A university robotics club needs a small servo-driven humanoid robot. It will walk, wave and sit at open days. For the rest of the year it is the members' test bed for balance software. Students build it, drop it and repair it between lectures, so a broken piece must be replaceable within days. One robot is built a year.

It works indoors on flat, dry, hard floors at 15 to 30 °C. The balance software assumes light lower legs, and it must know where the weight lies under each foot.

Two things are given. The club's lithium packs are 14.8 V, 1,550 mAh, and 105 × 24 × 34 mm. Its controller module measures 66 × 97 mm and has two double rows of 25 pins, 50.8 mm apart.

The club has a university workshop with filament and resin printers, lathes, mills, a laser cutter, folding and welding benches and an electronics room. Dealers supply servos, bearings and drive parts, and local firms coat, cast and grind.

| Need | Target or limit |
|---|---|
| Servo axes | 21 |
| Standing height | 500 to 700 mm |
| Mass, ready to walk | 4 kg at most |
| Mass below each knee | 0.2 kg at most |
| Load fixed to each arm's tip, arm stretched out | 0.1 kg, held |
| Bend at hip and knee, for sitting | 80° at least |
| Standing on one leg | 3 s at a time |
| Catching a lean | whole weight on any edge of one foot, briefly |
| Backward fall from standing | no damage |
| Battery change | by hand, no tools |
| Stop | one press frees all servos; the controller keeps logging |
| Bought parts and materials | €5,000 at most |

## Design

**What the legs must hold**

1. **Load cases at the 4 kg limit.** I allow 0.8 kg for each leg and set the hips 90 mm apart. On one leg, the hip then holds (2.4 × 0.045 + 0.8 × 0.09) × 9.81 = 1.8 N m in roll. The sole reaches 82 mm ahead of the ankle, so weight on the toe edge asks 4 × 9.81 × 0.082 = 3.2 N m. An arm of about 0.18 kg, centred no further out than the elbow, asks 0.17 N m at the shoulder. Its 0.1 kg load at 212 mm adds 0.21 N m.

2. **Two sizes of servo.** The large one stalls at 3.4 N m, is set to 2.8, or 2.2 at the ankles, and weighs 72 g. The small one gives 1.5 N m and weighs 55 g. Small servos everywhere would fail at the hip. Large ones everywhere would spend money on arms that need 0.38 N m. The cost aim therefore puts 13 large servos in waist and legs, and 8 small ones in arms and neck. I count on two fifths of peak torque for long holds.

**Keeping motors out of the shins**

3. **Ankle servos sit in the thigh.** At the ankle, two servos would add 144 g below the knee to about 170 g of shin and foot, which breaks the 0.2 kg limit. In the thigh they lie 56.5 and 93 mm below the hip instead of 231.5 mm, which cuts their swing inertia to about a ninth.

4. **Two servos share both ankle axes.** One servo for each axis would give at most 2.8 N m in pitch, under the 3.2 needed. Here each servo turns a 17.5 mm crank at the knee, and a rod runs from it down to the foot. The rods stand 9 mm each side of the middle. Moving together they pitch the foot with 2 × 2.2 = 4.4 N m. Moving oppositely they roll it with 4.4 × 9 / 17.5 = 2.3 N m.

5. **Belts to the knee axis.** Pulleys on the knee shaft keep the belts' length constant as the knee bends. With 17 teeth at 5 mm pitch, 2.2 N m pulls 2.2 / 0.01353 = 163 N. Nine teeth of a 10 mm belt carry an estimated 216 N; a 6 mm belt would carry 130 N and fail. Eccentric rollers tension the belts.

6. **The knee gets a crank and link.** The ankle pulleys occupy the knee shaft, so the knee servo stands behind the thigh. It drives the shin through a 32 mm crank and a 62 mm link, at nearly 1:1 up to 90° of bend and about 0.7 of the servo's torque at 120°. At both ends of knee travel the crank's lever shrinks to about 11.6 mm, and the link sees 2.8 / 0.0116 = 240 N. It is aluminium for that reason.

**Three hip axes through one point**

7. **Pitch and roll servos stay in the pelvis.** Mounted on the leg they would add 144 g to it, and their horns would carry its weight. Instead, four servos lie in a row, and rods drive a gimbal on 623 bearings. Only the twist servo rides in the gimbal's block. A 20 × 32 × 7 bearing under its horn carries the leg, so the servo gives torque only.

8. **The pitch lever leans 37° upward.** Pitch runs from −30 to 92°. With this lean, the 47 mm parallelogram crank stays between 67° above and 55° below horizontal. A level lever would keep only 47 × cos 80° = 8 mm of leverage at the 80° asked for, and reach its dead point at 90°.

9. **Roll uses a 47 mm crank and a 78 mm rod.** The ratio is 0.8 to 1.0 in the walking stance. The 1.8 N m of a one-leg stance therefore asks 1.8 to 2.2 N m of the servo.

**A body that can be opened and dropped**

10. **Torso of square tube.** Thirteen aluminium bars, 9.525 mm square, join in printed corners. A welded frame would be stiffer, but a bent bar would then scrap it, and it would not open. This one splits into two half frames.

11. **Fall guard.** Two rails behind the power board carry foam pads 16 × 104 × 20 mm. At about 0.35 MPa they push back with 2 × 16 × 104 × 0.35 = 1.2 kN. The stop button's head lies 21 mm inside the pads' faces.

12. **Feet.** Four force sensors lie over each sole plate. The plate's pegs slide in the foot and take the traction, so the sensors are only pressed.

**Power and leads**

13. All servos at peak draw about 29.5 A, so the main fuse is 30 A. The stop button opens transistors that feed the servos; the logic has its own branch. Each lead feeds two servos at most. The leads to the thigh have 175 mm or more beyond the pelvis tie, and the hip's whole range takes up 150.

**How it is made**

- **Most structural pieces:** filament-printed ABS. One robot a year pays for no tooling, and milling them all would strain the budget. ABS tolerates warm servos better than PLA. Highly loaded pieces are printed solid, and bearing seats are finished on the mill.
- **Ball studs and pivots at the hip:** steel inserts, because screws would creep loose in plastic.
- **Shafts, pins, sleeves and foot bushes:** turned alloy steel; the knee's shafts and pins are also ground.
- **Ankle cross:** milled aluminium. **Knee link:** laser-cut aluminium with reamed bores.
- **Soles and pads:** laser-cut rubber and foam.
- **Bought:** servos, belts, ball links, rods, bearings, battery, controller and stop button.

**Order of assembly and service**

1. Build the hip block with its twist servo, then hang the thigh head on it.
2. Add the thigh servos, strips and knee bracket, then shin, knee link and cranks.
3. Lay each belt on both pulleys and push them on together. Add the roller. Then slide in the crank sleeve, which passes outside the belt and comes out again for a belt change.
4. Fit the ankle rods, cross and foot, and close the yoke round the block.
5. Bolt the inner servos to the centre rib, hang the legs, then add outer servos and side plates.
6. Fit deck, waist and battery tray. Close the half frames on the cross bars, then add guard, arms and head.

**Check against the brief**

- **Axes:** met, 21: waist 1, neck 2, arms 6, legs 12.
- **Height:** met, 313.5 below the pelvis axis + 288.5 above = 602 mm.
- **Mass:** to be weighed. Estimates run from 3.1 to about 3.6 kg.
- **Below the knee:** to be weighed; estimate 0.17 kg.
- **Arm load:** met for servo torque, 0.38 N m against 0.6 held for long. Stretched out sideways, the arm also bends the shoulder servo's horn, which has no second support, with about 0.47 N m; that is to be tested. The hands cannot grasp, so the load is tied on.
- **Sitting:** met, hip 92° and knee 120°. At full hip bend, software keeps roll under 20°.
- **One leg for 3 s:** to be tested. Peak torque suffices, but 1.8 to 2.2 N m exceeds the 1.1 that the roll servo holds for long, so its heating over the 3 s has to be worked out first.
- **Catching a lean:** missed at both toe corners and the outer heel corner. At the outer toe corner, the worst, one rod needs about 173 N at 4 kg, and the servo gives 2.2 / 0.0175 = 126 N. The middles of the toe and side edges are within the limit. Before release, foot and sole must taper with straight sides from a narrower heel to a narrower toe, until no point of the edge asks more than 126 N of a rod, with force sensors small enough to sit in the four new corners, so that weight on any edge still rests on them. A sole centred under the ankle, 60 mm wide at the heel and 30 mm at the toe, would ask 4 × 9.81 / 2 × (82 / 17.5 + 15 / 9) = 125 N at most; how sensors, leads and socket fit into so narrow a foot has to be worked out. That leaves the balance software less sole to stand on. The model doesn't have this taper or these smaller sensors yet.
- **Weight under each foot:** not shown. Four sensors can locate it, but film sensors drift. Each foot has to be calibrated with known weights, and its error compared with what the balance software can bear.
- **Backward fall:** to be tested, once the guard's printed rails and screws are worked out for the pads' 1.2 kN.
- **Battery:** met, with two hook-and-loop straps and a plug.
- **Stop:** met by the circuit. There are no brakes, so the robot sags.
- **Repair within days:** likely for printed pieces, not shown for ground shafts and bought parts. Their delivery times must be asked, and spares kept of the slow ones.
- **Cost:** not costed. Small arm servos, printed pieces and stock belts serve it. Dealers' prices must be added up against the €5,000 before anything is ordered.

Some weak spots stay open. The 11 mm belt rollers are tight for T5, so belts are wearing parts, and a hard landing can jump a tooth. Before release, the drives need larger rollers, and a keeper close behind the belt at each pulley; the model has neither yet. The hip block's ball ear comes close to the print's strength at the servo's limit, so it must be thickened or the block milled from aluminium. Knee and ankle pitch together must stay above −35°, which software enforces. A deep crouch is within the knee servos' peak, but cannot be held for long.

design.py (build123d, millimetres) builds the pieces and their assembly, and ends with product, the parts list, where each made piece names the folder of its shop programs. Its other words: bodies: what moves as one, the first standing still; joins: how the copies of a body hold; joints: a tree, each at 0 in the pose drawn; loops: pins that close a linkage; couples: gears, screws, belts and cables; cables: drawn only; order: each copy with the way it comes from, and how far; show: about six seconds of the product at work; yearly: how many are made in a year; spec: the ratings, loads, sizes and flows of such a product; drives: what moves each axis; tools: tool points with their payload; balances: it walks, flies, swims or balances. Part 1 of 4:

FILE: design.py
"""Each link is drawn as it stands: x to its left, y to its back, z up."""
import math
from collections import defaultdict
from functools import cache

from build123d import *


X, Y, Z = Vector(1, 0, 0), Vector(0, 1, 0), Vector(0, 0, 1)
CUT = Mode.SUBTRACT
BOTH = (1, -1)

LEAN, SEAT_HEIGHT = 6, 116.4
WAIST_TURN, NECK_TURN, NECK_NOD = 16, 16, 1
POSE = {
    "shoulder pitch": (45, 19), "shoulder roll": (34, 0), "elbow": (56, 34),
    "hip pitch": (73.7, 87.5), "hip roll": (25, 18), "hip twist": (11, -8),
    "knee": (-21, -8.5), "ankle pitch": (30, 24), "ankle roll": (5, 12),
}
RANGE = {
    "waist": (-45, 45), "neck turn": (-80, 80), "neck nod": (-45, 25),
    "shoulder pitch": (-150, 150), "shoulder roll": (-10, 120), "elbow": (0, 110),
    "hip pitch": (-30, 92), "hip roll": (-15, 40), "hip twist": (-45, 45),
    "knee": (-22, 120), "ankle pitch": (-45, 45), "ankle roll": (-25, 25),
}

# Screws and bearings
PITCH = {2: 0.4, 2.5: 0.45, 3: 0.5, 6: 1}
SUNK_HEAD = {2: 3.8, 2.5: 4.7, 3: 5.5, 6: 13.44}
SUNK_LAND = {2: 0.3, 2.5: 0.3, 3: 0.3, 6: 0}
BUTTON_HEAD = {2.5: (4.7, 1.4), 3: (5.7, 1.65)}
CAP_HEAD = {2.5: (4.5, 2.5), 3: (5.5, 3)}
NUT = {2: (4, 1.6), 2.5: (5, 2), 3: (5.5, 2.4), 6: (10, 5.2)}  # across flats, height
HOLE_PLAY, PILOT, LEAD_IN = 0.3, 0.8, 0.3
WASHERS = {"Washer M2.5": (2.7, 6, 0.5), "Washer M3": (3.2, 7, 0.5), "Wide washer M3": (3.2, 9, 0.8)}  # bore, outside, thickness
WASHER_T, WIDE_D, WIDE_T = WASHERS["Washer M3"][2], *WASHERS["Wide washer M3"][1:]
PRESS, REAMED_PRESS, METAL_PRESS = 0.06, 0.03, 0.01  # interference in a print's milled seat, in its reamed hole, and in metal
BEARING = {  # bore, inner ring, outside, width
    "623": (3, 5.2, 10, 4), "683": (3, 4.3, 7, 3), "695": (5, 7.6, 13, 4), "6705": (25, 27.4, 32, 4),
    "6804": (20, 23.8, 32, 7), "F695": (5, 7.6, 13, 4), "MR117": (7, 8.2, 11, 2.5),
}
BEARING_FLANGE = (15, 1)  # of the F695: diameter, thickness
SHOULDER, GAP = 1, 0.5  # wall behind a bearing, and the air between two links
NOSE_D, NOSE_L = 5, SHOULDER + GAP  # the boss that reaches through that wall to a 623's inner ring
INSERTS = {  # steel, tapped M3: the hexagon's across flats and thickness, the body's diameter, the length of both
    "Ball seat": (9.525, 1.2, 6, 3.5), "Long ball seat": (9.525, 1.2, 6, 7), "Pivot insert": (11.112, 1.5, 9, 5.5),
}
SEAT_L, INSERT_L = INSERTS["Ball seat"][3], INSERTS["Pivot insert"][3]
TIE_LOOP, TIE_W, TIE_T, EYE_BAR = 6.5, 2.5, 1, (3, 1.6)  # cable ties, and the width and thickness of the bar that each goes round

# Large servo, Dynamixel RX-28 faces: horn toward +z, tail toward -y
RX_HALF, RX_NOSE, RX_TAIL = 17.8, 12, 38.6
RX_FLANGE, RX_COVER, RX_COVER_HALF, RX_COVER_TAIL, RX_BODY = 14.5, 17.75, 11, 32, 12.3
RX_ROW, RX_STATIONS = 15, (4.5, -12.5, -29.5)
RX_SIDE_HOLES = [(s * RX_ROW, y) for s in BOTH for y in RX_STATIONS]
RX_END_HOLES = [(s * 8.5, -35.8) for s in BOTH]
RX_SOCKET = -20
# Small servo, Dynamixel AX-12 faces
AX_HALF, AX_NOSE, AX_TAIL = 16, 11.5, 38.5
AX_FLANGE, AX_COVER, AX_COVER_HALF, AX_COVER_TAIL, AX_BODY = 16, 19, 10.3, 32.5, 11.3
AX_ROW, AX_STATIONS = 13.5, (-6.5, -14.5, -22.5, -30.5)
AX_SIDE_HOLES = [(s * AX_ROW, y) for s in BOTH for y in AX_STATIONS]
AX_END_HOLES = [(s * 8, -36) for s in BOTH]
AX_SOCKET = (5.1, -18)
FLANGE_T, COVER_PLAY = 3, 0.25
HORN_D, HORN_FACE, HORN_CIRCLE, HORN_BOSS, HORN_PLAY = 22, 21, 16, 8, 0.4

# Torso frame, from the axis of the pelvis servos
TUBE, TUBE_WALL = 9.525, 1.5
SLEEVE, TUBE_PLAY = 14, 0.3
FRONT, BACK = -47.5, 24.5
FRONT_BARS, BACK_BARS = FRONT + SLEEVE / 2, BACK - SLEEVE / 2
BASE_NODE, FLANK_NODE, SHOULDER_NODE, TOP_NODE = (47, 36), (78, 123.5), (78, 190), (48, 203)
BASE_MID, TOP_MID = (0, BASE_NODE[1]), (0, TOP_NODE[1])
REACH, SHORT_REACH, SIDE_REACH, BASE_REACH, TOP_REACH, STRUT_SLEEVE = 14.5, 12, 22, 27.5, 31.5, (40, 76)  # of the sleeves, from their nodes
SIDE = FLANK_NODE[0] + SLEEVE / 2
BARS = {  # its line from node to node, its ends along that line, tapped holes, plain holes
    "top": (TOP_MID, TOP_NODE, (-46.5, 46.5), (), (-36, -26, 26, 36)),
    "bottom": (BASE_MID, BASE_NODE, (-42, 42), (-35, 35), (-25, 25)),
    "shoulder": (TOP_NODE, SHOULDER_NODE, (1.5, 28), (5.5, 23), ()),
    "side": (FLANK_NODE, SHOULDER_NODE, (1.5, 62), (8.5, 56.5), (30.5, 38)),
    "slant": (FLANK_NODE, BASE_NODE, (1.5, 88), (8.5, 82.5), (59.5, 66.5)),
    "strut": (FLANK_NODE, BASE_NODE, (1.5, 64), (8.5, 46, 58), ()),
}
SHOULDER_X, SHOULDER_Z, SHOULDER_WALL = 118, 170, 4.5
SHOULDER_SERVO_X = SIDE - SHOULDER_WALL - AX_FLANGE
FLANK_TOP, FLANK_ARCH = 142, 129
NECK_SERVO_Z, NECK_LIP = 196, 4
WAIST_Y, WAIST_SERVO_Z = 4, 50.5
WING_T, WING_LOW, WING_SCREWS = 2.9, 65, [(27, 79), (47, 79)]
GUARD_X, GUARD_T, GUARD_BACK, RAIL_T, RAIL_DEPTH, RAIL_FLANGE = 31, 4, 57, 6, 17, 2
GUARD_PAD, GUARD_PAD_AT = (16, 104, 20), (GUARD_X + RAIL_T / 2, 136)
STOP_AT, STOP_PANEL, STOP_D, STOP_RISE, STOP_DEEP, STOP_TRAVEL = (-5, 41, 186), 3, 16, 27, 28, 4
STOP_NUT, STOP_TAGS = (-6, -2), [(-4.4, s * 6.5) for s in BOTH]
BATTERY, BATTERY_SWELL = (105, 24, 34), 4  # the straps hold it to the tray's wall, with room in front for a thick or swollen pack
BATTERY_PAD, BATTERY_NIP = (20, 14, 6), 0.5  # foam at its end, and how far a pack of nominal length presses it in
TRAY_Z, TRAY_FLOOR, TRAY_WALL, STRAP_X, STRAP_W = WAIST_SERVO_Z + RX_FLANGE, 4, 5.5, 37, 10
TRAY_BACK, TRAY_SINK, TRAY_RIM, TRAY_LIP = BACK - SLEEVE, 1.5, 2.5, 3
BATTERY_BACK, WING_Y = TRAY_BACK - TRAY_WALL, TRAY_BACK + 1.5
TRAY_END = BATTERY_NIP - BATTERY[0] / 2 - BATTERY_PAD[2]

# Boards
BOARD_T, BOARD_HOLE = 1.6, 2.7
CHEST_W, CHEST_H, CHEST_Z, CHEST_FACE = 97, 125, 124.5, -42.5
CHEST_HOLES = [(s * 45, z) for s in BOTH for z in (52, -55)]
SHIELD_HOLES = [(s * 36.3, z) for s in BOTH for z in (51, 21.5)]
TAB_T, TAB_BASE, TAB_SLOT = 3, 6.5, 4
MODULE_AT, MODULE_ROWS, MODULE_PINS, PIN_PITCH = (2.3, -14.5), 50.8, 25, 2.54
TERMINALS, TERMINAL_PITCH = [-13 + 9.4 * i for i in range(4)], 3.81
FOOT_PORT, SOCKET_H = (44.5, 10), 6  # on the chest board's back
IMU_AT, IMU_PINS = (0, 22), 8
POWER_W, POWER_H, POWER_Z, POWER_BOSS = 104, 84, 126, 7
POWER_HOLES = [(s * 24, z) for s in BOTH for z in (36, -36)]
CONVERTERS = {name: 25.5 * (i - 1.5) for i, name in enumerate(("left arm", "shoulders", "neck", "right arm"))}
EDGE_ROW, EDGE_SOCKET = 36, (6.6, 2.5)  # the sockets that open upward: their pins' place, and their mouth's reach and height
PORTS = {  # sockets on the power board, seen from behind: x, y, turn
    **{f"{side} {name}": (-k * (34 + 6.5 * i), -34.5, 90) for side, k in (("left", 1), ("right", -1)) for i, name in enumerate(("twist", "ankle", "hip"))},
    **{name: (x + 1, EDGE_ROW, 180) for name, x in CONVERTERS.items()},
    "stop": (1, EDGE_ROW, 180), "waist": (8, -37.5, 0), "chest": (-47, -10, 90), "battery": (45, -9.5, 90),
}
PORT_PITCH, INLET_PITCH, INLET_HOLE = 2.5, 7.2, 3
FUSE_AT, FUSE_PEG = (12.5, -14), 2.4  # an ATO blade fuse, which is pulled out between the guard's rails

# Forks, arms and head
FORK_REACH, FORK_T, FORK_W, FORK_BORE = 28, 3, 24, 8
FORK_GRID = [(u * HORN_CIRCLE / 2, v * HORN_CIRCLE / 2) for u in (-1, 0, 1) for v in (-1, 0, 1) if u or v]  # the holes in its base
HORN_SPACER = SHOULDER_X - FORK_REACH - SHOULDER_SERVO_X - HORN_FACE
UPPER_ARM, ARM_HALF, ARM_PLATE_T = 96, 18.7, 3.3
FOREARM, FOREARM_HALF, FOREARM_T, FOREARM_BASE = 116, 18.3, 23, 7
NOD_Z = NECK_SERVO_Z + HORN_FACE + FORK_REACH
FACE_HALF, FACE_TOP, FACE_CHIN, FACE_Y, FACE_T = 35.5, 43.5, -16.5, -31, 5
EYES = [(s * 20, 28.5) for s in BOTH]

# Pelvis and hips
RIB_T, PLATE_T, PLATE_SKIN, SPACER_W = 8, 8, 2.5, 24
INNER_SERVO_X = RIB_T / 2 + RX_FLANGE
HIP_X, HIP_DROP = INNER_SERVO_X + RX_FLANGE + SPACER_W / 2, 56
OUTER_SERVO_X = HIP_X + SPACER_W / 2 + RX_FLANGE
PLATE_X = OUTER_SERVO_X + RX_FLANGE
PELVIS_FRONT, DECK_T = -40, 6.2
DECK_TOP = RX_HALF + DECK_T
SPACER_BACK, DECK_TAIL, DECK_SINK, PLUG_ROOM = -15, 41, 0.4, 4.5
DECK_SCREWS = [(s * (HIP_X + x), -19) for s in BOTH for x in (-4, 4)] + [(0, 29), (0, 36)]
HIP_CRANK, HIP_CRANK_T, CRANK_TIP, LEVER_ANGLE = 47, 7.8, 7.5, 37
CRANK_HUB_T, CRANK_SINK = 5, 1.5  # over the horn, and how deep its screws lie
CRANK_SKIRT = HIP_CRANK_T - CRANK_HUB_T
LEVER = (HIP_CRANK * math.cos(math.radians(LEVER_ANGLE)), HIP_CRANK * math.sin(math.radians(LEVER_ANGLE)))
ROLL_ROD = 78
ROLL_BALL = (9, 8)  # on the hip block, above the roll axis, where the rod's slant adds to its lever
HIP_PIN, HIP_JOURNAL, HIP_COLLAR = 5, 2.98, (7, 1)
BLOCK_HALF, BLOCK_FRONT, BLOCK_BACK, BLOCK_FLOOR, BLOCK_ROOM = 21, -23.5, 45.5, 4, RX_HALF + 0.2
BLOCK_PAD = BLOCK_ROOM + SEAT_L
BLOCK_EAR, BUTTRESS_X, BUTTRESS_W = BLOCK_PAD + 1, 24.5, 19  # the ear round the roll ball's washer, and the buttress under it
TWIST_SERVO_Z, RETAINER_T, SPIGOT_PLAY = -2.5, 2.5, 0.05
BLOCK_LOW = TWIST_SERVO_Z - HORN_FACE - BEARING["6804"][3]
YOKE_OUT = HIP_X - RIB_T / 2 - GAP
YOKE_T, YOKE_LOW, YOKE_HIGH = 5.5, -12, 8
YOKE_RELIEF_X, YOKE_RELIEF_Z = 26, 2  # only the corners are relieved: the front bar carries the leg at its full depth
TIE_SCREWS = [(s * (YOKE_OUT - YOKE_T / 2), z) for s in BOTH for z in (-2, 4.5)]
LAP_X, LAP_Y, LAP_T, LAP_SCREWS = 30.5, 37, 2.5, [(33, 40.5), (37.8, 40.5)]
HIP_LINK, ANKLE_LINK = (7.8, 1.7, 6.5), (7, 1.5, 5.5)  # ball links: the ball, the eye's rim, the shank
BALL_HALF, EYE_W, EYE_NECK, SHANK_L, ROD_START = 4.5, 2.8, 7.5, 24, 14

# Thigh, from the hip's centre
THIGH, UPPER_SERVO_Z, LOWER_SERVO_Z = 131.5, -56.5, -93
THIGH_TOP = BLOCK_LOW - RETAINER_T - GAP
KNEE_SERVO = (30.3, -76.8)
CHEEK, THIGH_FRONT, BRACKET_T = 19, -34, 4.5
KNEE_CRANK, KNEE_CRANK_T, KNEE_CRANK_STEP, HORN_CAP_L = 32, 5.5, 0.5, 4
KNEE_LINK, LINK_T, LINK_EYE, LINK_BOW = 62, 2.66, 8.7, 34
LINK_STEP = LINK_T + 2 * BEARING_FLANGE[1] - BEARING["F695"][3]  # its bearings' flanges lie on opposite faces, which sets the shin's one aside
KNEE_PIN, PIN_FLOOR = (7, -30.5), 2.2
BELT_PITCH, BELT_BACK, BELT_LAND, BELT_TOOTH = 5, 0.575, 0.425, 1.2  # T5 belt; back and land are measured from its cords
BELT_W = 10  # the next stock width above 6, so that nine teeth carry the servo's limit on a full battery
TEETH, FLANGE_D, KNEE_FLANGE_D = 17, 29, 31
PITCH_R = TEETH * BELT_PITCH / (2 * math.pi)
PULLEY_RIM, PULLEY_SINK, TOOTH_W = 1.2, 1.6, BELT_W + 0.7
PULLEY_W = TOOTH_W + 2 * PULLEY_RIM
BELT_X = HORN_FACE + PULLEY_RIM + TOOTH_W / 2
KNEE_PULLEY_X, KNEE_END, KNEE_SPACER, KNEE_NIP = 19.5, 35.5, 2, 0.7
CRANK_SLEEVE, SLEEVE_PLAY, SLEEVE_HEAD = 5, 0.03, (6.5, 1.4)
HUB_D, HUB_BORE, HUB_COLLAR = 7.5, 5.02, (9, 1.5)
IDLERS = {  # the screw's place, size and length, the face under it, and the eccentric that tensions the belt: its throw, its foot's diameter and thickness, and its setting
    "Long": {"at": (0, LOWER_SERVO_Z), "screw": 3, "length": 20, "face": RX_COVER, "throw": 1.2, "foot": (18, 2), "setting": -25},
    "Short": {"at": (RX_STATIONS[1], LOWER_SERVO_Z - RX_ROW), "screw": 2.5, "length": 25, "face": CHEEK, "throw": 1.4, "foot": (12.5, 1.6), "setting": -5},
}
# The eccentrics set the long belt's path from 244.3 to 246.8, and the short one's from 164 to 165.5; no pulley has under 9.2 teeth in mesh.
ROLLER, ROLLERS, IDLER_PLAY, TOMMY_D, BOSS_RELIEF = "MR117", 4, 0.1, 1.5, 5.6

# Shin and foot
SHIN, SHIN_HALF, SHIN_WALL, SHIN_FRONT = 100, 17.5, 5, -29.5
ANKLE_CRANK, ANKLE_ROD_X = 17.5, 9
CRANK_BOSS = [(ANKLE_CRANK + x, 0, 3.75) for x in (0, 1)]  # round a knee pulley's sleeve, where it passes through the shin's side
CRANK_BOSS_FOOT = [(ANKLE_CRANK + x, 0, 4.5) for x in (-5.5, 0)]  # where it meets the pulley's flange
CROSS_X, CROSS_Y, CROSS_ARM = SHIN_HALF - SHIN_WALL - GAP, 7, 8
FOOT_W, TOE, HEEL, FOOT_OUT, FOOT_DROP, FOOT_T = 70, -82, 47, 5, 26, 5.5
SOLE_T, SOLE_PLATE_T, PAD_T = 1, 1.5, 1.5
TOE_CORNER, PAD, SOLE_GAP = (7, 4.5), 19, 1
PEGS, PEG_D, PEG_PLAY = [(s * 17, y) for s in BOTH for y in (-55, 20)], 6.3, 0.7  # x from the sole's middle, y from the ankle
LUG_T, LUG_R, FOOT_BUSH, FOOT_BUSH_HEAD = 3.5, 5.3, 6.5, (7.5, 0.6)
SENSORS = [(FOOT_OUT + s * (FOOT_W - PAD) / 2, y) for s in BOTH for y in (TOE + PAD / 2, HEEL - PAD / 2)]
SENSOR_D, SENSOR_T = 17, 1.5
SOLE_TOP = SOLE_T + SOLE_PLATE_T - FOOT_DROP
SENSOR_Z, FOOT_TOP = SOLE_TOP + PAD_T, SOLE_TOP + SOLE_GAP + FOOT_T
FOOT_SOCKET, FOOT_SOCKET_AT, FOOT_SOCKET_Z = (4.9, 14.9, 9), (SENSORS[0][0], 16), FOOT_TOP - 3

EYES_FOR_TIES = {  # on the left side: the place, the way out of the face, and the way in which the leads run
    "guard": ((9, 36, WING_LOW + 7), -Y, Z), "rail": ((GUARD_X + RAIL_T, 42, 190), X, Z),
    "rib": ((RIB_T / 2, 26, 4), X, Z), "shin": ((0, 1, -68), Y, Z), "foot": ((SENSORS[0][0], -12, FOOT_TOP), Z, Y),
}


def eye(name, k=1):
    return [Vector(k * v.X, v.Y, v.Z) for v in map(Vector, EYES_FOR_TIES[name])]


# ---------------------------------------------------------------- sketches and features

def spot(axis, at, u, v):
    """The point u, v on the plane across an axis: (y, z) across X, (x, z) across Y, (x, y) across Z."""
    return Vector(at, u, v) if axis.X else Vector(u, at, v) if axis.Y else Vector(u, v, at)


def outline(axis, at, corners):
    """A sketch through corners (u, v) or (u, v, radius)."""
    face = Face(Wire.make_polygon([spot(axis, at, *c[:2]) for c in corners]))
    for c in corners:
        if len(c) > 2:
            face = face.fillet_2d(c[2], [min(face.vertices(), key=lambda p: (Vector(p) - spot(axis, at, *c[:2])).length)])
    return face


def lobe(axis, at, a, b):
    """A sketch round two circles (u, v, radius)."""
    way, spread = math.atan2(b[1] - a[1], b[0] - a[0]), math.acos((a[2] - b[2]) / math.dist(a[:2], b[:2]))
    on = lambda c, t: spot(axis, at, c[0] + c[2] * math.cos(way + t), c[1] + c[2] * math.sin(way + t))
    return Face(Wire([
        Edge.make_three_point_arc(on(a, spread), on(a, math.pi), on(a, -spread)), Edge.make_line(on(a, -spread), on(b, -spread)),
        Edge.make_three_point_arc(on(b, -spread), on(b, 0), on(b, spread)), Edge.make_line(on(b, spread), on(a, spread))]))


def prism(axis, a, b, corners, mode=Mode.ADD):
    extrude(outline(axis, a, corners), amount=b - a, dir=axis, mode=mode)


def box(xs, ys, zs, mode=Mode.ADD):
    prism(Z, *zs, [(xs[0], ys[0]), (xs[1], ys[0]), (xs[1], ys[1]), (xs[0], ys[1])], mode)


def rounded(us, vs, r):
    return [(us[0], vs[0], r), (us[1], vs[0], r), (us[1], vs[1], r), (us[0], vs[1], r)]


def symmetric(half):
    """A whole outline from the half with u > 0."""
    return half + [(-c[0], *c[1:]) for c in reversed(half)]


def shifted(corners, u, v=0):
    return [(c[0] + u, c[1] + v, *c[2:]) for c in corners]


def flip(k, points):
    return [(k * u, v) for u, v in points]


def discs(axis, a, b, centres, d, mode=Mode.ADD):
    with Locations(*[Plane(spot(axis, (a + b) / 2, *c), z_dir=axis) for c in centres]):
        Cylinder(d / 2, abs(b - a), mode=mode)


def circle_of(count, d=HORN_CIRCLE, centre=(0, 0)):
    return [(centre[0] + d / 2 * math.cos(2 * math.pi * i / count), centre[1] + d / 2 * math.sin(2 * math.pi * i / count)) for i in range(count)]


def hexagon(across, centre=(0, 0)):
    return circle_of(6, across / math.cos(math.pi / 6), centre)


def section(profile):
    """The sketch of a turned shape, from (radius, z)."""
    return outline(Y, 0, profile)


def bores(out, at, centres, profile):
    """Turned holes in the face that looks along out."""
    with Locations(*[Plane(spot(out, at, *c), z_dir=out) for c in centres]):
        add(Solid.revolve(section(profile), 360, Axis.Z), mode=CUT)


def holes(out, at, centres, d, depth):
    bores(out, at, centres, [(0, 0), (d / 2, 0), (d / 2, -depth), (0, -depth)])


def flared_bore(d, depth):
    return [(0, 0), (d / 2 + LEAD_IN, 0), (d / 2, -LEAD_IN), (d / 2, -depth), (0, -depth)]


def sunk_holes(out, at, centres, size, depth, above=0):
    head, r, land = SUNK_HEAD[size] / 2, (size + HOLE_PLAY) / 2, SUNK_LAND[size]
    top = max(above, 0.2)
    bores(out, at, centres, [(0, top), (head + 0.1, top), (head + 0.1, 0.1 - land), (r, r - head - land), (r, -depth), (0, -depth)])


def pilots(out, at, centres, size, depth):
    holes(out, at, centres, PILOT * size, depth)


def nut_pockets(out, at, centres, size):
    way = out.dot(Vector(1, 1, 1))
    for c in centres:
        prism(out * way, at, at - way * NUT[size][1], hexagon(NUT[size][0] + 0.2, c), CUT)


def bearing_seat(out, at, centre, name, depth, sink=0):
    """A seat with a lead-in, and a shoulder that touches the outer ring only."""
    _, ring, outside, width = BEARING[name]
    r, free = (outside - PRESS) / 2, (ring + outside) / 4
    bores(out, at, [centre], [(0, 0), (r + LEAD_IN, 0), (r, -LEAD_IN), (r, -width - sink), (free, -width - sink), (free, -depth), (0, -depth)])


def insert_seat(out, at, centres, name, depth):
    """A hexagon pocket and a reamed hole for an insert whose body ends depth under the face that looks along out."""
    across, flange, d, length = INSERTS[name]
    way = out.dot(Vector(1, 1, 1))
    for c in centres:
        prism(out * way, at, at - way * (depth - length + flange), hexagon(across + 0.2, c), CUT)
    holes(out, at, centres, d - REAMED_PRESS, depth)


def lead_in(plane, width, height, size=0.5):
    """Flares the mouth of a square-cornered pocket."""
    mouth = plane * Face.make_rect(width + 2 * size, height + 2 * size)
    for s in BOTH:
        loft([mouth, plane.offset(s * size) * Face.make_rect(width, height)], mode=CUT)


def tie_eye(at, out, run):
    """A bridge for a cable tie, on the face that looks along out; the leads run along it."""
    width, bar = EYE_BAR
    with Locations(Plane(at, x_dir=run, z_dir=out)):
        Box(TIE_W + 4, width, 2 * bar, align=(Align.CENTER, Align.CENTER, Align.MIN))
        Box(TIE_W + 1, width, bar, align=(Align.CENTER, Align.CENTER, Align.MIN), mode=CUT)


def soft_sheet(corners, thickness):
    with BuildPart() as sheet:
        prism(Z, 0, thickness, corners)
    return sheet.part


def mirrored(part):
    with BuildPart() as other:
        add(mirror(part, Plane.YZ, mode=Mode.PRIVATE))
    return other.part


def solve(miss, low, high):
    """The angle between low and high at which a linkage closes."""
    for _ in range(50):
        mid = (low + high) / 2
        low, high = (mid, high) if miss(mid) * miss(low) > 0 else (low, mid)
    return low


# ---------------------------------------------------------------- bought parts

def make_screw(head, d, length):
    with BuildPart() as screw:
        tip = [(d / 2, 0.1 * d - length), (0.4 * d, -length), (0, -length)]
        if head == "sunk":
            r, land, top = SUNK_HEAD[d] / 2, SUNK_LAND[d], 0
            revolve(section([(0, 0), (r, 0), *([(r, -land)] if land else []), (d / 2, d / 2 - r - land), *tip]), Axis.Z)
        elif head == "button":
            across, top = BUTTON_HEAD[d]
            revolve(section([(0, top), (0.26 * across, top), (0.44 * across, 0.55 * top), (across / 2, 0.15 * top), (across / 2, 0), (d / 2, 0), *tip]), Axis.Z)
        else:
            across, top = CAP_HEAD[d]
            revolve(section([(0, top), (across / 2 - 0.2, top), (across / 2, top - 0.2), (across / 2, 0), (d / 2, 0), *tip]), Axis.Z)
        prism(Z, top - 0.4 * d, top, hexagon({2: 1.3, 2.5: 1.5, 3: 2, 6: 4}[d]), CUT)
    return screw.part


def make_nut(d, across, height):
    with BuildPart() as nut:
        prism(Z, 0, height, hexagon(across))
        discs(Z, 0, height, [(0, 0)], d, CUT)
    return nut.part


def make_sleeve(bore, outside, length):
    with BuildPart() as sleeve:
        revolve(section([(bore / 2, 0), (outside / 2, 0), (outside / 2, length), (bore / 2, length)]), Axis.Z)
    return sleeve.part


def make_bearing(name, ring=None):
    bore, middle, outside, width = BEARING[name]
    if name == "F695" and ring == "outer":
        flange, thick = BEARING_FLANGE
        return make_turned([(outside / 2, 0), (outside / 2, width - thick), (flange / 2, width - thick), (flange / 2, width)], middle + 0.1)
    return make_sleeve(middle + 0.1 if ring == "outer" else bore, middle if ring == "inner" else outside, width)


def make_pin(d, length):
    with BuildPart() as pin:
        Cylinder(d / 2, length, align=(Align.CENTER, Align.CENTER, Align.MAX))
        chamfer(pin.edges().filter_by(GeomType.CIRCLE), 0.3)
    return pin.part


def servo_case(half, nose, tail, flange, cover, cover_half, cover_tail, body, corner, ribs=()):
    """Gear case between two flanges, with a raised cover on each face, the seams of its three shells, their four screws' heads, and the labels' recesses.
    ribs: where the walls between the nuts' pockets stand behind the flanges."""
    prism(Z, -flange, flange, symmetric([(body - corner, nose), (body, nose - corner), (body, 6.5 - tail), (body - 1, 5.5 - tail)]))
    for s in BOTH:
        prism(Z, s * (flange - FLANGE_T), s * flange, symmetric([(half - corner, nose), (half, nose - corner), (half, corner - tail), (half - corner, -tail)]))
        prism(Z, s * flange, s * cover, rounded((-cover_half, cover_half), (-cover_tail, cover_half), 2))
        for x in BOTH:
            box((x * (body - 0.6), x * body), (-tail, nose), (s * 7.8, s * 8.4), CUT)
            for y in ribs:
                box((x * body, x * half), (y - 0.6, y + 0.6), (s * (flange - FLANGE_T), s * (flange - FLANGE_T - 2.5)))
        box((-body, body), (5.5 - tail, 6.1 - tail), (s * 7.8, s * 8.4), CUT)
    prism(Z, cover - 0.4, cover, rounded((-7, 7), (3 - cover_tail, -14), 1), CUT)
    corners = [(s * (cover_half - 2.6), y) for s in BOTH for y in (cover_half - 2.6, 4.5 - cover_tail)]
    bores(-Z, -cover, corners, [(0, 0), (1.9, 0), (1.9, -2), (1.6, -2), (1.6, -0.9), (0.5, -0.6), (0, -1.6)])
    holes(-Y, 5.5 - tail, [(0, 2.5)], 9.5, 0.6)
    holes(Z, cover, [(0, 0)], 6.1, 8)


def make_large_servo(case_nuts):
    """case_nuts: the flanges that have nuts clipped into their holes, 1 by the horn and -1 at the rear."""
    with BuildPart() as case:
        servo_case(RX_HALF, RX_NOSE, RX_TAIL, RX_FLANGE, RX_COVER, RX_COVER_HALF, RX_COVER_TAIL, RX_BODY, 4.5)
        for s in BOTH:
            discs(Z, 0, s * RX_FLANGE, RX_SIDE_HOLES + RX_END_HOLES, 2.5 if s in case_nuts else 2.7, CUT)
        discs(Z, -RX_COVER - COVER_PLAY, -RX_COVER, [(0, 0)], BEARING["683"][1])
        holes(-Z, -RX_COVER - COVER_PLAY, [(0, 0)], 3, 7)
        for s in BOTH:
            box((s * (RX_BODY - 5), s * RX_BODY), (RX_SOCKET - 2, RX_SOCKET + 2), (-6.2, 6.2), CUT)
        prism(Z, -RX_COVER, 0.5 - RX_COVER, rounded((-3, 3), (-30, -13), 0.5), CUT)
        holes(-Z, -RX_COVER, [(0, -10)], 2.5, 0.8)  # its lamp
    return case.part


def make_large_horn():
    with BuildPart() as horn:
        low = RX_COVER + COVER_PLAY
        revolve(section([(0, low - 8), (3, low - 8), (3, low), (HORN_D / 2, low), (HORN_D / 2, HORN_FACE), (HORN_BOSS / 2, HORN_FACE), (HORN_BOSS / 2, HORN_FACE + 1.2), (0, HORN_FACE + 1.2)]), Axis.Z)
        discs(Z, low, HORN_FACE, circle_of(8), 2, CUT)
        prism(Z, HORN_FACE, HORN_FACE + 1.2, hexagon(2), CUT)
    return horn.part


def make_free_horn():
    with BuildPart() as horn:
        discs(Z, RX_COVER + COVER_PLAY, HORN_FACE, [(0, 0)], HORN_D)
        r = (BEARING["683"][2] - METAL_PRESS) / 2
        bores(Z, HORN_FACE, [(0, 0)], [(0, 0), (r + LEAD_IN, 0), (r, -LEAD_IN), (r, RX_COVER - HORN_FACE), (0, RX_COVER - HORN_FACE)])
        discs(Z, RX_COVER, HORN_FACE, circle_of(8), 2, CUT)
    return horn.part


def make_small_servo():
    with BuildPart() as case:
        servo_case(AX_HALF, AX_NOSE, AX_TAIL, AX_FLANGE, AX_COVER, AX_COVER_HALF, AX_COVER_TAIL, AX_BODY, 4, [y + 4 for y in AX_STATIONS])
        discs(Z, -AX_FLANGE, AX_FLANGE, AX_SIDE_HOLES + AX_END_HOLES, 2, CUT)
        holes(Z, AX_COVER, [(0, 0)], HORN_D + 0.4, 2.2)
        holes(-Z, -AX_COVER, [(0, 0)], 3, 6)
        prism(Z, -AX_COVER, 0.5 - AX_COVER, rounded((-4, 4), (-31, -25.5), 0.5), CUT)
        prism(Z, -AX_COVER, 1 - AX_COVER, rounded((-2, 2), (-24.5, -22.5), 0.5), CUT)  # its lamp
        for s in BOTH:
            box((s * (AX_SOCKET[0] - 4.5), s * (AX_SOCKET[0] + 4.5)), (AX_SOCKET[1] - 2, AX_SOCKET[1] + 2), (-AX_COVER, 5 - AX_COVER), CUT)
    return case.part


def make_small_horn():
    with BuildPart() as horn:
        low = AX_COVER - 2
        revolve(section([(0, low - 5.5), (3, low - 5.5), (3, low), (HORN_D / 2, low), (HORN_D / 2, HORN_FACE), (0, HORN_FACE)]), Axis.Z)
        discs(Z, low, HORN_FACE, circle_of(4), 2, CUT)
        holes(Z, HORN_FACE, [(0, 0)], 6, 1)
    return horn.part


def make_plug(width, height):
    """A keyed servo plug; it goes 5 deep into its socket, and is held there by friction."""
    with BuildPart() as plug:
        half = (width + PRESS / 2) / 2
        prism(Z, -5, height, symmetric([(half - 0.8, 2), (half, 1.2), (half, -2)]))
    return plug.part


def make_ball(d, bore, collar):
    """A ball with a stand-off on each side; collar is the diameter on which it is clamped."""
    with BuildPart() as ball:
        Sphere(d / 2)
        revolve(section([(0, BALL_HALF), (collar / 2, BALL_HALF), (2, BALL_HALF - 1.2), (2, 1.2 - BALL_HALF), (collar / 2, -BALL_HALF), (0, -BALL_HALF)]), Axis.Z)
        Cylinder(bore / 2, 2 * BALL_HALF, mode=CUT)
    return ball.part


def make_ball_eye(d, rim, shank):
    """The rod forms its own thread in the nylon shank, which locks it. The neck is as wide as the shank, and as flat as the eye so that the rod can swing."""
    with BuildPart() as end:
        Cylinder(d / 2 + rim, EYE_W)
        prism(X, 0, EYE_NECK + 4, rounded((0.05 - shank / 2, shank / 2 - 0.05), (-EYE_W / 2, EYE_W / 2), 0.9))
        revolve(outline(Z, 0, [(EYE_NECK, 0), (EYE_NECK, EYE_W / 2 - 0.1), (EYE_NECK + 3, shank / 2), (SHANK_L, shank / 2), (SHANK_L, 1.3), (ROD_START - 2, 1.3), (ROD_START - 2, 0)]), Axis.X)
        Sphere(d / 2 + 0.03, mode=CUT)
    return end.part


def roller_way(idler):
    """From the roller's axis to its screw; at setting 0 the roller hangs straight under the screw, and a larger one tightens the belt."""
    return math.sin(math.radians(-idler["setting"])), math.cos(math.radians(idler["setting"]))


def roller_at(idler):
    return tuple(at - idler["throw"] * toward for at, toward in zip(idler["at"], roller_way(idler)))


def make_belt(drive_z, idler):
    """A T5 belt from the drive pulley to the knee pulley, bent in by the idler. Teeth in mesh are left out."""
    wheels = [(Vector(0, drive_z), PITCH_R), (Vector(*roller_at(idler)), -BEARING[ROLLER][2] / 2 - BELT_BACK), (Vector(0, -THIGH), PITCH_R)]
    runs = []
    for (a, ra), (b, rb) in zip(wheels, wheels[1:] + wheels[:1]):
        normal = (b - a).normalized().rotate(Axis.Z, -math.degrees(math.acos((ra - rb) / (b - a).length)))
        runs.append((a + normal * ra, b + normal * rb, normal))

    def loop(lift):
        edges = []
        for (start, end, normal), (after, _, next_normal), (centre, r) in zip(runs, runs[1:] + runs[:1], wheels[1:] + wheels[:1]):
            crown = (normal + next_normal).normalized() if r < 0 else Y * (1 if centre.Y == drive_z else -1)
            middle = centre + crown * (r + lift)
            edges += [Edge.make_line(start + normal * lift, end + normal * lift), Edge.make_three_point_arc(end + normal * lift, middle, after + next_normal * lift)]
        return Wire(edges)

    teeth = []
    for start, end, normal in runs:
        way = (end - start).normalized()
        for i in range(int((end - start).length / BELT_PITCH) + 1):
            at = start + way * BELT_PITCH * (i + 0.5) - normal * BELT_LAND
            tip = at - normal * BELT_TOOTH
            if (at - start).length < (end - start).length - 1 and all((tip - c).length > PITCH_R + 0.2 for c, r in wheels if r > 0):
                teeth.append(Face(Wire.make_polygon([at - way * 1.3 + normal * 0.1, at + way * 1.3 + normal * 0.1, tip + way * 0.9, tip - way * 0.9])))
    with BuildPart() as belt:
        extrude([Face(loop(BELT_BACK), [loop(-BELT_LAND)]), *teeth], amount=BELT_W / 2, dir=Z, both=True)
    return belt.part


def make_controller():
    """STM32F4 Discovery module with its two socket strips; z = 0 is the back of the chest board."""
    with BuildPart() as module:
        prism(Z, -12.6, -11, rounded((-33, 33), (-34, 63), 2))
        for s in BOTH:
            box((s * MODULE_ROWS / 2 - PIN_PITCH, s * MODULE_ROWS / 2 + PIN_PITCH), (-MODULE_PINS * PIN_PITCH / 2, MODULE_PINS * PIN_PITCH / 2), (-11, 0))
        box((-7, 7), (3, 17), (-14, -12.6))
        box((-4, 4), (55, 63), (-16.5, -12.6))
        discs(Z, -17, -12.6, [(-13, -8), (13, -8)], 6)
    return module.part


def make_terminal():
    """Two-pole header with its screw plug; the origin lies on the board's face at its edge."""
    with BuildPart() as terminal:
        box((-4.4, 4.4), (0, 7.5), (0, 7))
        prism(X, -4.1, 4.1, [(0, 0), (0, 7), (-2, 9), (-11, 9), (-11, -2), (-0.5, -2), (-0.5, 0)])
        holes(Z, 9, [(s * TERMINAL_PITCH / 2, -6.5) for s in BOTH], 2.8, 2)
        holes(-Y, -11, [(s * TERMINAL_PITCH / 2, 1.5) for s in BOTH], 2.8, 4)
    return terminal.part


def make_battery():
    with BuildPart() as pack:
        Box(*BATTERY, align=(Align.CENTER, Align.MAX, Align.MIN))
        fillet(pack.edges().filter_by(Axis.X), 1.5)
    return pack.part


def strap_loop(grow):
    """Round the battery and the tray's back wall, from the battery's lower back edge."""
    return rounded((-BATTERY[1] - grow, TRAY_WALL - 1.4 + grow), (-grow, BATTERY[2] + grow), 0.2 + grow)


def make_strap():
    with BuildPart() as strap:
        prism(X, -STRAP_W / 2, STRAP_W / 2, strap_loop(1))
        prism(X, -STRAP_W / 2, STRAP_W / 2, strap_loop(0), CUT)
    return strap.part


TIE_CENTRE = EYE_BAR[1] + math.sqrt(TIE_LOOP ** 2 - EYE_BAR[0] ** 2) / 2


def make_cable_tie():
    """Round the x axis, with its head to one side; all are drawn round the largest bundle."""
    with BuildPart() as tie:
        discs(X, -TIE_W / 2, TIE_W / 2, [(0, 0)], TIE_LOOP + 2 * TIE_T)
        prism(X, -2.35, 2.35, rounded((TIE_LOOP / 2 + 0.3, TIE_LOOP / 2 + 3.9), (-1.5, 3.5), 0.8))
        discs(X, -TIE_W / 2, TIE_W / 2, [(0, 0)], TIE_LOOP, CUT)
    return tie.part


def make_foot_connector():
    with BuildPart() as pair:
        wide, long, high = FOOT_SOCKET
        Box(wide, long, SOCKET_H, align=(Align.CENTER, Align.CENTER, Align.MIN))
        Box(wide - 1, long - 1, high, align=(Align.CENTER, Align.CENTER, Align.MIN))
    return pair.part


def make_battery_connector():
    with BuildPart() as pair:
        prism(Z, -8, 8, rounded((-4, 4), (0, 13), 1.5))
        discs(Z, -12, 12, [(0, 3.5), (0, 9.5)], 5)
    return pair.part


def make_stop_body():
    """The mushroom button's four parts; z = 0 is the front of its panel."""
    with BuildPart() as body:
        revolve(section([(0, -9.5), (STOP_D / 2, -9.5), (STOP_D / 2, 0), (10, 0), (10, 5, 1.2), (6.7, 5), (6.7, 0), (0, 0)]), Axis.Z)
    return body.part


def make_stop_head():
    with BuildPart() as head:
        revolve(section([(0, 4.2), (6.55, 4.2), (6.55, STOP_RISE - 14), (15, STOP_RISE - 14, 1.5), (15, STOP_RISE, 7), (0, STOP_RISE)]), Axis.Z)
    return head.part


def make_stop_nut():
    with BuildPart() as nut:
        discs(Z, *STOP_NUT, [(0, 0)], 20)
        discs(Z, *STOP_NUT, circle_of(12, 20), 2, CUT)
        discs(Z, *STOP_NUT, [(0, 0)], STOP_D, CUT)
    return nut.part


def make_stop_contacts():
    with BuildPart() as contacts:
        prism(Z, -15.5, -9.5, rounded((-10, 10), (-10, 10), 2))
        box((-8.7, 8.7), (-8.9, 8.9), (-STOP_DEEP, -15.5))
        for x, y in STOP_TAGS:
            box((x - 1.4, x + 1.4), (y - 0.25, y + 0.25), (-STOP_DEEP - 6, -STOP_DEEP))
    return contacts.part


def make_imu():
    """z = 0 is the back of the chest board."""
    with BuildPart() as module:
        half = IMU_PINS * PIN_PITCH / 2
        box((-half, half), (-PIN_PITCH / 2, PIN_PITCH / 2), (-2.5, 0))
        prism(Z, -4.1, -2.5, rounded((-half, half), (-1.5, 14.5), 1))
        box((-2, 2), (5, 9), (-5, -4.1))
    return module.part


def make_sensor():
    with BuildPart() as sensor:
        discs(Z, 0, SENSOR_T, [(0, 0)], SENSOR_D)
    return sensor.part


# ---------------------------------------------------------------- torso frame

def along(a, b, s, off=0):
    """The point s from a toward b, and off to the left of that line."""
    u, v = (b[0] - a[0]) / math.dist(a, b), (b[1] - a[1]) / math.dist(a, b)
    return a[0] + u * s - v * off, a[1] + v * s + u * off


def bar_holes(name, kind, pick=slice(None)):
    a, b, _, tapped, plain = BARS[name]
    return [along(a, b, s) for s in (tapped if kind == "tapped" else plain)[pick]]


def sleeve_outline(a, node, b, reach_a, reach_b, inside=5, ends=()):
    """A corner's face: two arms from the node, given anticlockwise round the frame's left half."""
    half = SLEEVE / 2
    bend = math.atan2(b[1] - node[1], b[0] - node[0]) - math.atan2(node[1] - a[1], node[0] - a[0])
    mitre = half * abs(math.tan(bend / 2))
    return [(*along(node, a, reach_a, half), *ends), (*along(node, a, -mitre, half), 2), (*along(node, b, reach_b, -half), *ends),
            (*along(node, b, reach_b, half), *ends), (*along(node, a, mitre, -half), inside), (*along(node, a, reach_a, -half), *ends)]


def socket(name, y, mouth):
    """A bar's socket, flared where the bar leaves it: so far from its first node, or if negative from its second."""
    a, b, (start, end), _, _ = BARS[name]
    half = (TUBE + TUBE_PLAY) / 2
    prism(Y, y - half, y + half, [along(a, b, s, off) for s, off in ((start, half), (end, half), (end, -half), (start, -half))], CUT)
    lead_in(Plane(spot(Y, y, *along(a, b, mouth % math.dist(a, b))), x_dir=Y, z_dir=spot(Y, 0, *b) - spot(Y, 0, *a)), 2 * half, 2 * half)


def drilled_tube(name):
    _, _, (start, end), tapped, plain = BARS[name]
    with BuildPart() as bar:
        with BuildSketch(Plane.YZ.offset(start)):
            Rectangle(TUBE, TUBE)
            Rectangle(TUBE - 2 * TUBE_WALL, TUBE - 2 * TUBE_WALL, mode=CUT)
        extrude(amount=end - start)
        for places, d in ((tapped, 2.5), (plain, 2.7)):
            if places:
                discs(Y, -TUBE, TUBE, [(s, 0) for s in places], d, CUT)
    return bar.part


def make_top_bar():
    return drilled_tube("top")


def make_bottom_bar():
    return drilled_tube("bottom")


def make_shoulder_bar():
    return drilled_tube("shoulder")


def make_side_bar():
    return drilled_tube("side")


def make_slant_bar():
    return drilled_tube("slant")


def make_strut_bar():
    return drilled_tube("strut")


@cache
def make_left_top_corner():
    with BuildPart() as corner:
        prism(Y, -SLEEVE / 2, SLEEVE / 2, sleeve_outline(SHOULDER_NODE, TOP_NODE, TOP_MID, SHORT_REACH, TOP_REACH, ends=[1.2]))
        chamfer(corner.faces().sort_by(Axis.Y)[0].edges(), 0.5)
        socket("top", 0, -TOP_REACH)
        socket("shoulder", 0, SHORT_REACH)
        sunk_holes(-Y, -SLEEVE / 2, bar_holes("top", "plain", slice(2, 4)) + bar_holes("shoulder", "tapped", slice(1)), 2.5, SLEEVE)
    return corner.part


def make_right_top_corner():
    return mirrored(make_left_top_corner())


@cache
def make_left_bottom_corner():
    with BuildPart() as corner:
        prism(Y, -SLEEVE / 2, SLEEVE / 2, sleeve_outline(BASE_MID, BASE_NODE, FLANK_NODE, BASE_REACH, REACH, ends=[1.2]))
        chamfer(corner.faces().sort_by(Axis.Y)[0].edges(), 0.5)
        socket("bottom", 0, -BASE_REACH)
        socket("slant", 0, -REACH)
        sunk_holes(-Y, -SLEEVE / 2, bar_holes("bottom", "plain", slice(1, 2)) + bar_holes("bottom", "tapped", slice(1, 2)) + bar_holes("slant", "tapped", slice(1, 2)), 2.5, SLEEVE)
    return corner.part


def make_right_bottom_corner():
    return mirrored(make_left_bottom_corner())


def shoulder_servo_holes(stations):
    return [(s * AX_ROW, SHOULDER_Z + y) for s in BOTH for y in stations]


HOUSING_SCREWS = shoulder_servo_holes(AX_STATIONS[1:3])
FLANK_SCREWS = shoulder_servo_holes(AX_STATIONS[3:]) + [(x, SHOULDER_Z + y) for x, y in AX_END_HOLES]


def shoulder_cover_pocket():
    half = AX_COVER_HALF + COVER_PLAY
    box((SIDE - SHOULDER_WALL, SHOULDER_SERVO_X + AX_COVER + COVER_PLAY), (-half, half), (SHOULDER_Z - AX_COVER_TAIL - COVER_PLAY, SHOULDER_Z + half), CUT)

@cache
def make_left_shoulder_housing():
    with BuildPart() as housing:
        face = sleeve_outline(FLANK_NODE, SHOULDER_NODE, TOP_NODE, SIDE_REACH, REACH)
        prism(Y, FRONT, FRONT + SLEEVE, face)
        chamfer(housing.faces().sort_by(Axis.Y)[0].edges(), 0.5)
        prism(Y, BACK - SLEEVE, BACK, sleeve_outline(FLANK_NODE, SHOULDER_NODE, TOP_NODE, 7.5, REACH, 1))
        under = along(SHOULDER_NODE, TOP_NODE, REACH, 3 - SLEEVE / 2)
        prism(Y, FRONT + SLEEVE, BACK - SLEEVE, [(SIDE, 185), face[1], face[2], under, (SIDE - SHOULDER_WALL, 192, 2), (SIDE - SHOULDER_WALL, 185)])
        prism(X, SIDE - SHOULDER_WALL, SIDE, [(FRONT + SLEEVE, 185), (BACK, 185), (BACK, 182.5), (19, 172), (19, FLANK_TOP + GAP), (-17, FLANK_TOP + GAP), (-17, 168, 16), (FRONT + SLEEVE, 168)])
        prism(X, SIDE - 7.5, SIDE - SHOULDER_WALL + 1, [(-28.5, 172), (-AX_HALF - 0.3, 172), (-AX_HALF - 0.3, 145), (-28.5, 145)])
        socket("side", FRONT_BARS, -SIDE_REACH)
        for y in (FRONT_BARS, BACK_BARS):
            socket("shoulder", y, -REACH)
        shoulder_cover_pocket()
        holes(X, SIDE, [(0, SHOULDER_Z)], HORN_D + 1, SHOULDER_WALL)
        sunk_holes(X, SIDE, HOUSING_SCREWS, 2, SHOULDER_WALL)
        sunk_holes(-Y, FRONT, bar_holes("side", "tapped", slice(1, 2)) + bar_holes("shoulder", "tapped", slice(1, 2)), 2.5, SLEEVE)
        sunk_holes(Y, BACK, bar_holes("shoulder", "tapped", slice(1, 2)), 2.5, SLEEVE)
    return housing.part


def make_right_shoulder_housing():
    return mirrored(make_left_shoulder_housing())


@cache
def make_left_flank():
    with BuildPart() as flank:
        prism(Y, FRONT, FRONT + SLEEVE, sleeve_outline(BASE_NODE, FLANK_NODE, SHOULDER_NODE, REACH, FLANK_TOP - FLANK_NODE[1]))
        chamfer(flank.faces().sort_by(Axis.Y)[0].edges(), 0.5)
        prism(Y, BACK - SLEEVE, BACK, sleeve_outline(BASE_NODE, FLANK_NODE, SHOULDER_NODE, REACH, FLANK_ARCH - FLANK_NODE[1]))
        prism(X, SIDE - SHOULDER_WALL, SIDE, [(FRONT + SLEEVE, FLANK_TOP), (19, FLANK_TOP), (BACK, FLANK_ARCH), (BACK - SLEEVE, FLANK_ARCH), (BACK - SLEEVE, 124),
                                              (5, FLANK_ARCH + 1), (-25, FLANK_ARCH + 1), (FRONT + SLEEVE, 124)])
        socket("side", FRONT_BARS, FLANK_TOP - FLANK_NODE[1])
        socket("slant", FRONT_BARS, REACH)
        socket("strut", BACK_BARS, REACH)
        shoulder_cover_pocket()
        sunk_holes(X, SIDE, FLANK_SCREWS, 2, SHOULDER_WALL)
        sunk_holes(-Y, FRONT, bar_holes("side", "tapped", slice(1)) + bar_holes("slant", "tapped", slice(1)), 2.5, SLEEVE)
        sunk_holes(Y, BACK, bar_holes("strut", "tapped", slice(1)), 2.5, SLEEVE)
    return flank.part


def make_right_flank():
    return mirrored(make_left_flank())


@cache
def make_left_rear_corner():
    """Its wing and its inner edge stay above the hip cranks at every turn of the waist."""
    with BuildPart() as corner:
        edge, (top, low) = lambda s, off: along(FLANK_NODE, BASE_NODE, s, off * SLEEVE / 2), STRUT_SLEEVE
        prism(Y, BACK - SLEEVE, BACK, [(*edge(top, 1), 1.2), (*edge(low, 1), 1.2), (*edge(low, 0.1), 1.2), edge(low - 11, -1), (*edge(top, -1), 1.2)])
        prism(X, 0, SIDE, [(TRAY_BACK, 55), (TRAY_BACK, 45), (BACK, 45)], CUT)
        prism(Y, WING_Y, WING_Y + WING_T, [edge(top, 0), (edge(top, 0)[0] - 8, WING_LOW), (20, WING_LOW, 3), (20, edge(top, 0)[1], 3)])
        socket("strut", BACK_BARS, top)
        sunk_holes(Y, BACK, bar_holes("strut", "tapped", slice(1, 3)), 2.5, SLEEVE)
        holes(Y, WING_Y + WING_T, WING_SCREWS[:1], 2.5 + HOLE_PLAY, WING_T)
        sunk_holes(Y, WING_Y + WING_T, WING_SCREWS[1:], 2.5, WING_T)
    return corner.part


def make_right_rear_corner():
    return mirrored(make_left_rear_corner())


NECK_TOP = NECK_SERVO_Z + AX_FLANGE + NECK_LIP
NECK_SCREWS = [(AX_ROW, y) for y in AX_STATIONS[1:]]


@cache
def make_left_neck_cheek():
    with BuildPart() as cheek:
        inner, lip = AX_HALF + COVER_PLAY, AX_COVER_HALF + COVER_PLAY
        prism(Y, FRONT + SLEEVE, BACK - SLEEVE, [(lip, NECK_TOP), (22, NECK_TOP), (25, NECK_TOP - 5), (25, 186), (inner, 186), (inner, NECK_TOP - NECK_LIP), (lip, NECK_TOP - NECK_LIP)])
        for out, y in ((-Y, FRONT + SLEEVE), (Y, BACK - SLEEVE)):
            prism(Y, y, y - 8 * out.Y, [(25, TOP_NODE[1] + 5), (41, TOP_NODE[1] + 5, 2), (41, TOP_NODE[1] - 5, 2), (25, TOP_NODE[1] - 5)])
            pilots(out, y, bar_holes("top", "plain", slice(2, 4)), 2.5, 8)
        prism(X, inner + 3, 25, rounded((FRONT + SLEEVE + 9, BACK - SLEEVE - 9), (189, NECK_TOP - 7), 3), CUT)  # pocket
        holes(Z, NECK_TOP, [(0, 0)], HORN_D + 1, NECK_LIP)
        sunk_holes(Z, NECK_TOP, NECK_SCREWS, 2, NECK_LIP)
    return cheek.part


def make_right_neck_cheek():
    return mirrored(make_left_neck_cheek())


TAB_BACK = FRONT_BARS + TUBE / 2


@cache
def make_left_upper_tab():
    with BuildPart() as tab:
        hole, edge = (CHEST_HOLES[0][0], CHEST_Z + CHEST_HOLES[0][1]), FLANK_NODE[0] - TUBE / 2 - 0.2
        clear = SIDE - SLEEVE - 0.3
        prism(Y, CHEST_FACE - TAB_T, CHEST_FACE, [(clear, hole[1] + 3.4), (38, hole[1] + 3.4, 3), (38, hole[1] - 3.4, 3), (61, hole[1] - 3.4, 9), (61, 150), (66, 146), (edge, 146), (edge, 167.5), (clear, 167.5)])
        box((66, edge), (CHEST_FACE, TAB_BACK), (146, 167.5))
        box((66, 82), (TAB_BACK, TAB_BACK + TAB_BASE), (148, 167.5))
        pilots(-Y, TAB_BACK, bar_holes("side", "plain"), 2.5, TAB_BASE)
        prism(Y, CHEST_FACE - TAB_T, CHEST_FACE, rounded((hole[0] - TAB_SLOT - 1.2, hole[0] + 1), (hole[1] - 1.2, hole[1] + 1.2), 1.1), CUT)
        sunk_holes(-Y, CHEST_FACE - TAB_T, [hole], 2.5, TAB_T)
    return tab.part


def make_right_upper_tab():
    return mirrored(make_left_upper_tab())


@cache
def make_left_lower_tab():
    with BuildPart() as tab:
        hole = (CHEST_HOLES[1][0], CHEST_Z + CHEST_HOLES[1][1])
        edge = lambda s, off=-TUBE / 2 - 0.2: along(FLANK_NODE, BASE_NODE, s, off)
        board_edge = CHEST_W / 2 + 0.3
        prism(Y, CHEST_FACE - TAB_T, CHEST_FACE, [edge(55), (39, hole[1] + 3.4, 3), (39, hole[1] - 3.2, 3), (board_edge, hole[1] - 3.2), (board_edge, edge(69)[1]), edge(69)])
        web = [edge(55), (board_edge, edge(55)[1]), (board_edge, edge(69)[1]), edge(69)]
        prism(Y, CHEST_FACE, TAB_BACK + TAB_BASE, web)
        prism(Y, TAB_BACK, TAB_BACK + TAB_BASE, [edge(55), (*edge(70.5), 1), (*edge(70.5, 4), 2), (*edge(55, 4), 2)])
        pilots(-Y, TAB_BACK, bar_holes("slant", "plain"), 2.5, TAB_BASE)
        sunk_holes(-Y, CHEST_FACE - TAB_T, [hole], 2.5, TAB_T)
    return tab.part


def make_right_lower_tab():
    return mirrored(make_left_lower_tab())


WAIST_SCREWS = [(s * RX_ROW, WAIST_Y + y) for s in BOTH for y in RX_STATIONS[1:]]
WAIST_BEARING_Z = DECK_TOP + GAP


def waist_cover_window(low, high):
    half = RX_COVER_HALF + COVER_PLAY
    prism(Z, low, high, rounded((-half, half), (WAIST_Y - RX_COVER_TAIL - COVER_PLAY, WAIST_Y + half), 2), CUT)


def make_waist_plate():
    with BuildPart() as plate:
        low, high = DECK_TOP + 1, WAIST_SERVO_Z - RX_FLANGE
        prism(Z, low, high, symmetric([(21.5, WAIST_Y + 20, 14), (21.5, FRONT + SLEEVE)]))
        for s in BOTH:
            inner, ear = s * (RX_HALF + 0.4), FRONT + SLEEVE  # the ear's round corner passes the pitch crank
            prism(Z, BASE_NODE[1] - 6, BASE_NODE[1] + 6, [(inner, ear), (s * 29, ear), (s * 29, ear + 8, 3), (inner, ear + 8)])
        bearing_seat(-Z, low, (0, WAIST_Y), "6705", 5.5, sink=-GAP)
        holes(Z, high, [(0, WAIST_Y)], HORN_D + 2, high - low)
        waist_cover_window(WAIST_SERVO_Z - RX_COVER - COVER_PLAY, high)
        prism(Z, low, high, rounded((-9, 9), (WAIST_Y - RX_COVER_TAIL + 1, WAIST_Y - 20), 2), CUT)
        sunk_holes(-Z, low, WAIST_SCREWS, 2.5, high - low)
        pilots(-Y, FRONT + SLEEVE, bar_holes("bottom", "plain"), 2.5, 8)
    return plate.part


def make_battery_tray():
    with BuildPart() as tray:
        floor, room, front = TRAY_Z + TRAY_FLOOR, BATTERY[0] / 2, BATTERY_BACK - BATTERY[1] - BATTERY_SWELL
        top, ends, lip = floor + BATTERY[2], (TRAY_END - TRAY_RIM, room + TRAY_RIM), floor + TRAY_LIP
        prism(X, *ends, [(front - TRAY_RIM, TRAY_Z), (TRAY_BACK, TRAY_Z), (TRAY_BACK, floor), (front, floor), (front - 1, lip), (front - TRAY_RIM, lip)])
        prism(Y, BATTERY_BACK, TRAY_BACK, [(ends[0], floor), (ends[1], floor), (ends[1], floor + 16), (44, top), (-44, top), (ends[0], floor + 16)])
        prism(Y, BATTERY_BACK, TRAY_BACK, rounded((-16, 16), (floor + 7, top - 6), 5), CUT)
        prism(X, ends[0], TRAY_END, [(front - TRAY_RIM, floor), (BATTERY_BACK, floor), (BATTERY_BACK, floor + 16), (front + 5, floor + 16, 2), (front - TRAY_RIM, lip)])  # end wall, under the pack's wires
        prism(Y, front - TRAY_RIM, BATTERY_BACK, [(room, floor), (ends[1], floor), (ends[1], lip - 1), (room, lip, 0.8)])  # the pack is lifted over this lip
        prism(Z, TRAY_Z, floor, symmetric([(RX_HALF + 1, front), (RX_HALF + 1, FRONT + SLEEVE + 1, 3)]))
        box((-RX_HALF - 1, RX_HALF + 1), (front - TRAY_RIM, front), (floor, lip), CUT)
        waist_cover_window(TRAY_Z, floor)
        for s in BOTH:
            x, (wing_x, wing_z) = POWER_HOLES[0][0], WING_SCREWS[1]
            prism(Y, BATTERY_BACK, WING_Y, [(s * (x - 5), TRAY_Z), (s * (x + 7), TRAY_Z), (s * (x + 4), POWER_Z + POWER_H / 2 - 1, 4), (s * (x - 5), POWER_Z + POWER_H / 2 - 1, 4)])
            prism(Y, TRAY_BACK, WING_Y, flip(s, [(x, TRAY_Z), (wing_x + 2, TRAY_Z), (wing_x + 5, wing_z + 5), (x, wing_z + 5)]))  # the seat of a rear corner's wing
            prism(Z, TRAY_Z, floor, rounded((s * 24, s * 48), (front + 7, BATTERY_BACK - 7), 4), CUT)
            strap = (s * STRAP_X - STRAP_W / 2 - 0.3, s * STRAP_X + STRAP_W / 2 + 0.3)
            box(strap, (front - TRAY_RIM, WING_Y), (floor - 1.3, floor), CUT)
            box(strap, (front - TRAY_RIM, front), (floor, lip), CUT)
            box(strap, (TRAY_BACK - 1.4, WING_Y), (floor, top), CUT)
        bosses = [(x, POWER_Z + z) for x, z in POWER_HOLES]
        discs(Y, TRAY_BACK, TRAY_BACK + POWER_BOSS, bosses, 6.5)
        pilots(Y, TRAY_BACK + POWER_BOSS, bosses, 2.5, POWER_BOSS + TRAY_WALL - 1.5)
        pilots(Y, WING_Y, WING_SCREWS + flip(-1, WING_SCREWS), 2.5, WING_Y - BATTERY_BACK - 1.2)
        sunk_holes(Z, floor - TRAY_SINK, WAIST_SCREWS, 2.5, TRAY_FLOOR, above=TRAY_SINK)
    return tray.part


def pad_outline(sizes):
    return rounded((-sizes[0] / 2, sizes[0] / 2), (-sizes[1] / 2, sizes[1] / 2), 3)


def make_battery_pad():
    return soft_sheet(pad_outline(BATTERY_PAD), BATTERY_PAD[2])


def make_guard_pad():
    """Closed-cell EVA, 0.35 MPa at half its thickness: the pair takes the 8 J of a backward fall with 1.2 kN."""
    return soft_sheet(pad_outline(GUARD_PAD), GUARD_PAD[2])


GUARD_TOP_SCREWS = bar_holes("top", "plain", slice(1, 3))
GUARD_LOW_SCREWS = [(s * WING_SCREWS[0][0], WING_SCREWS[0][1]) for s in BOTH]
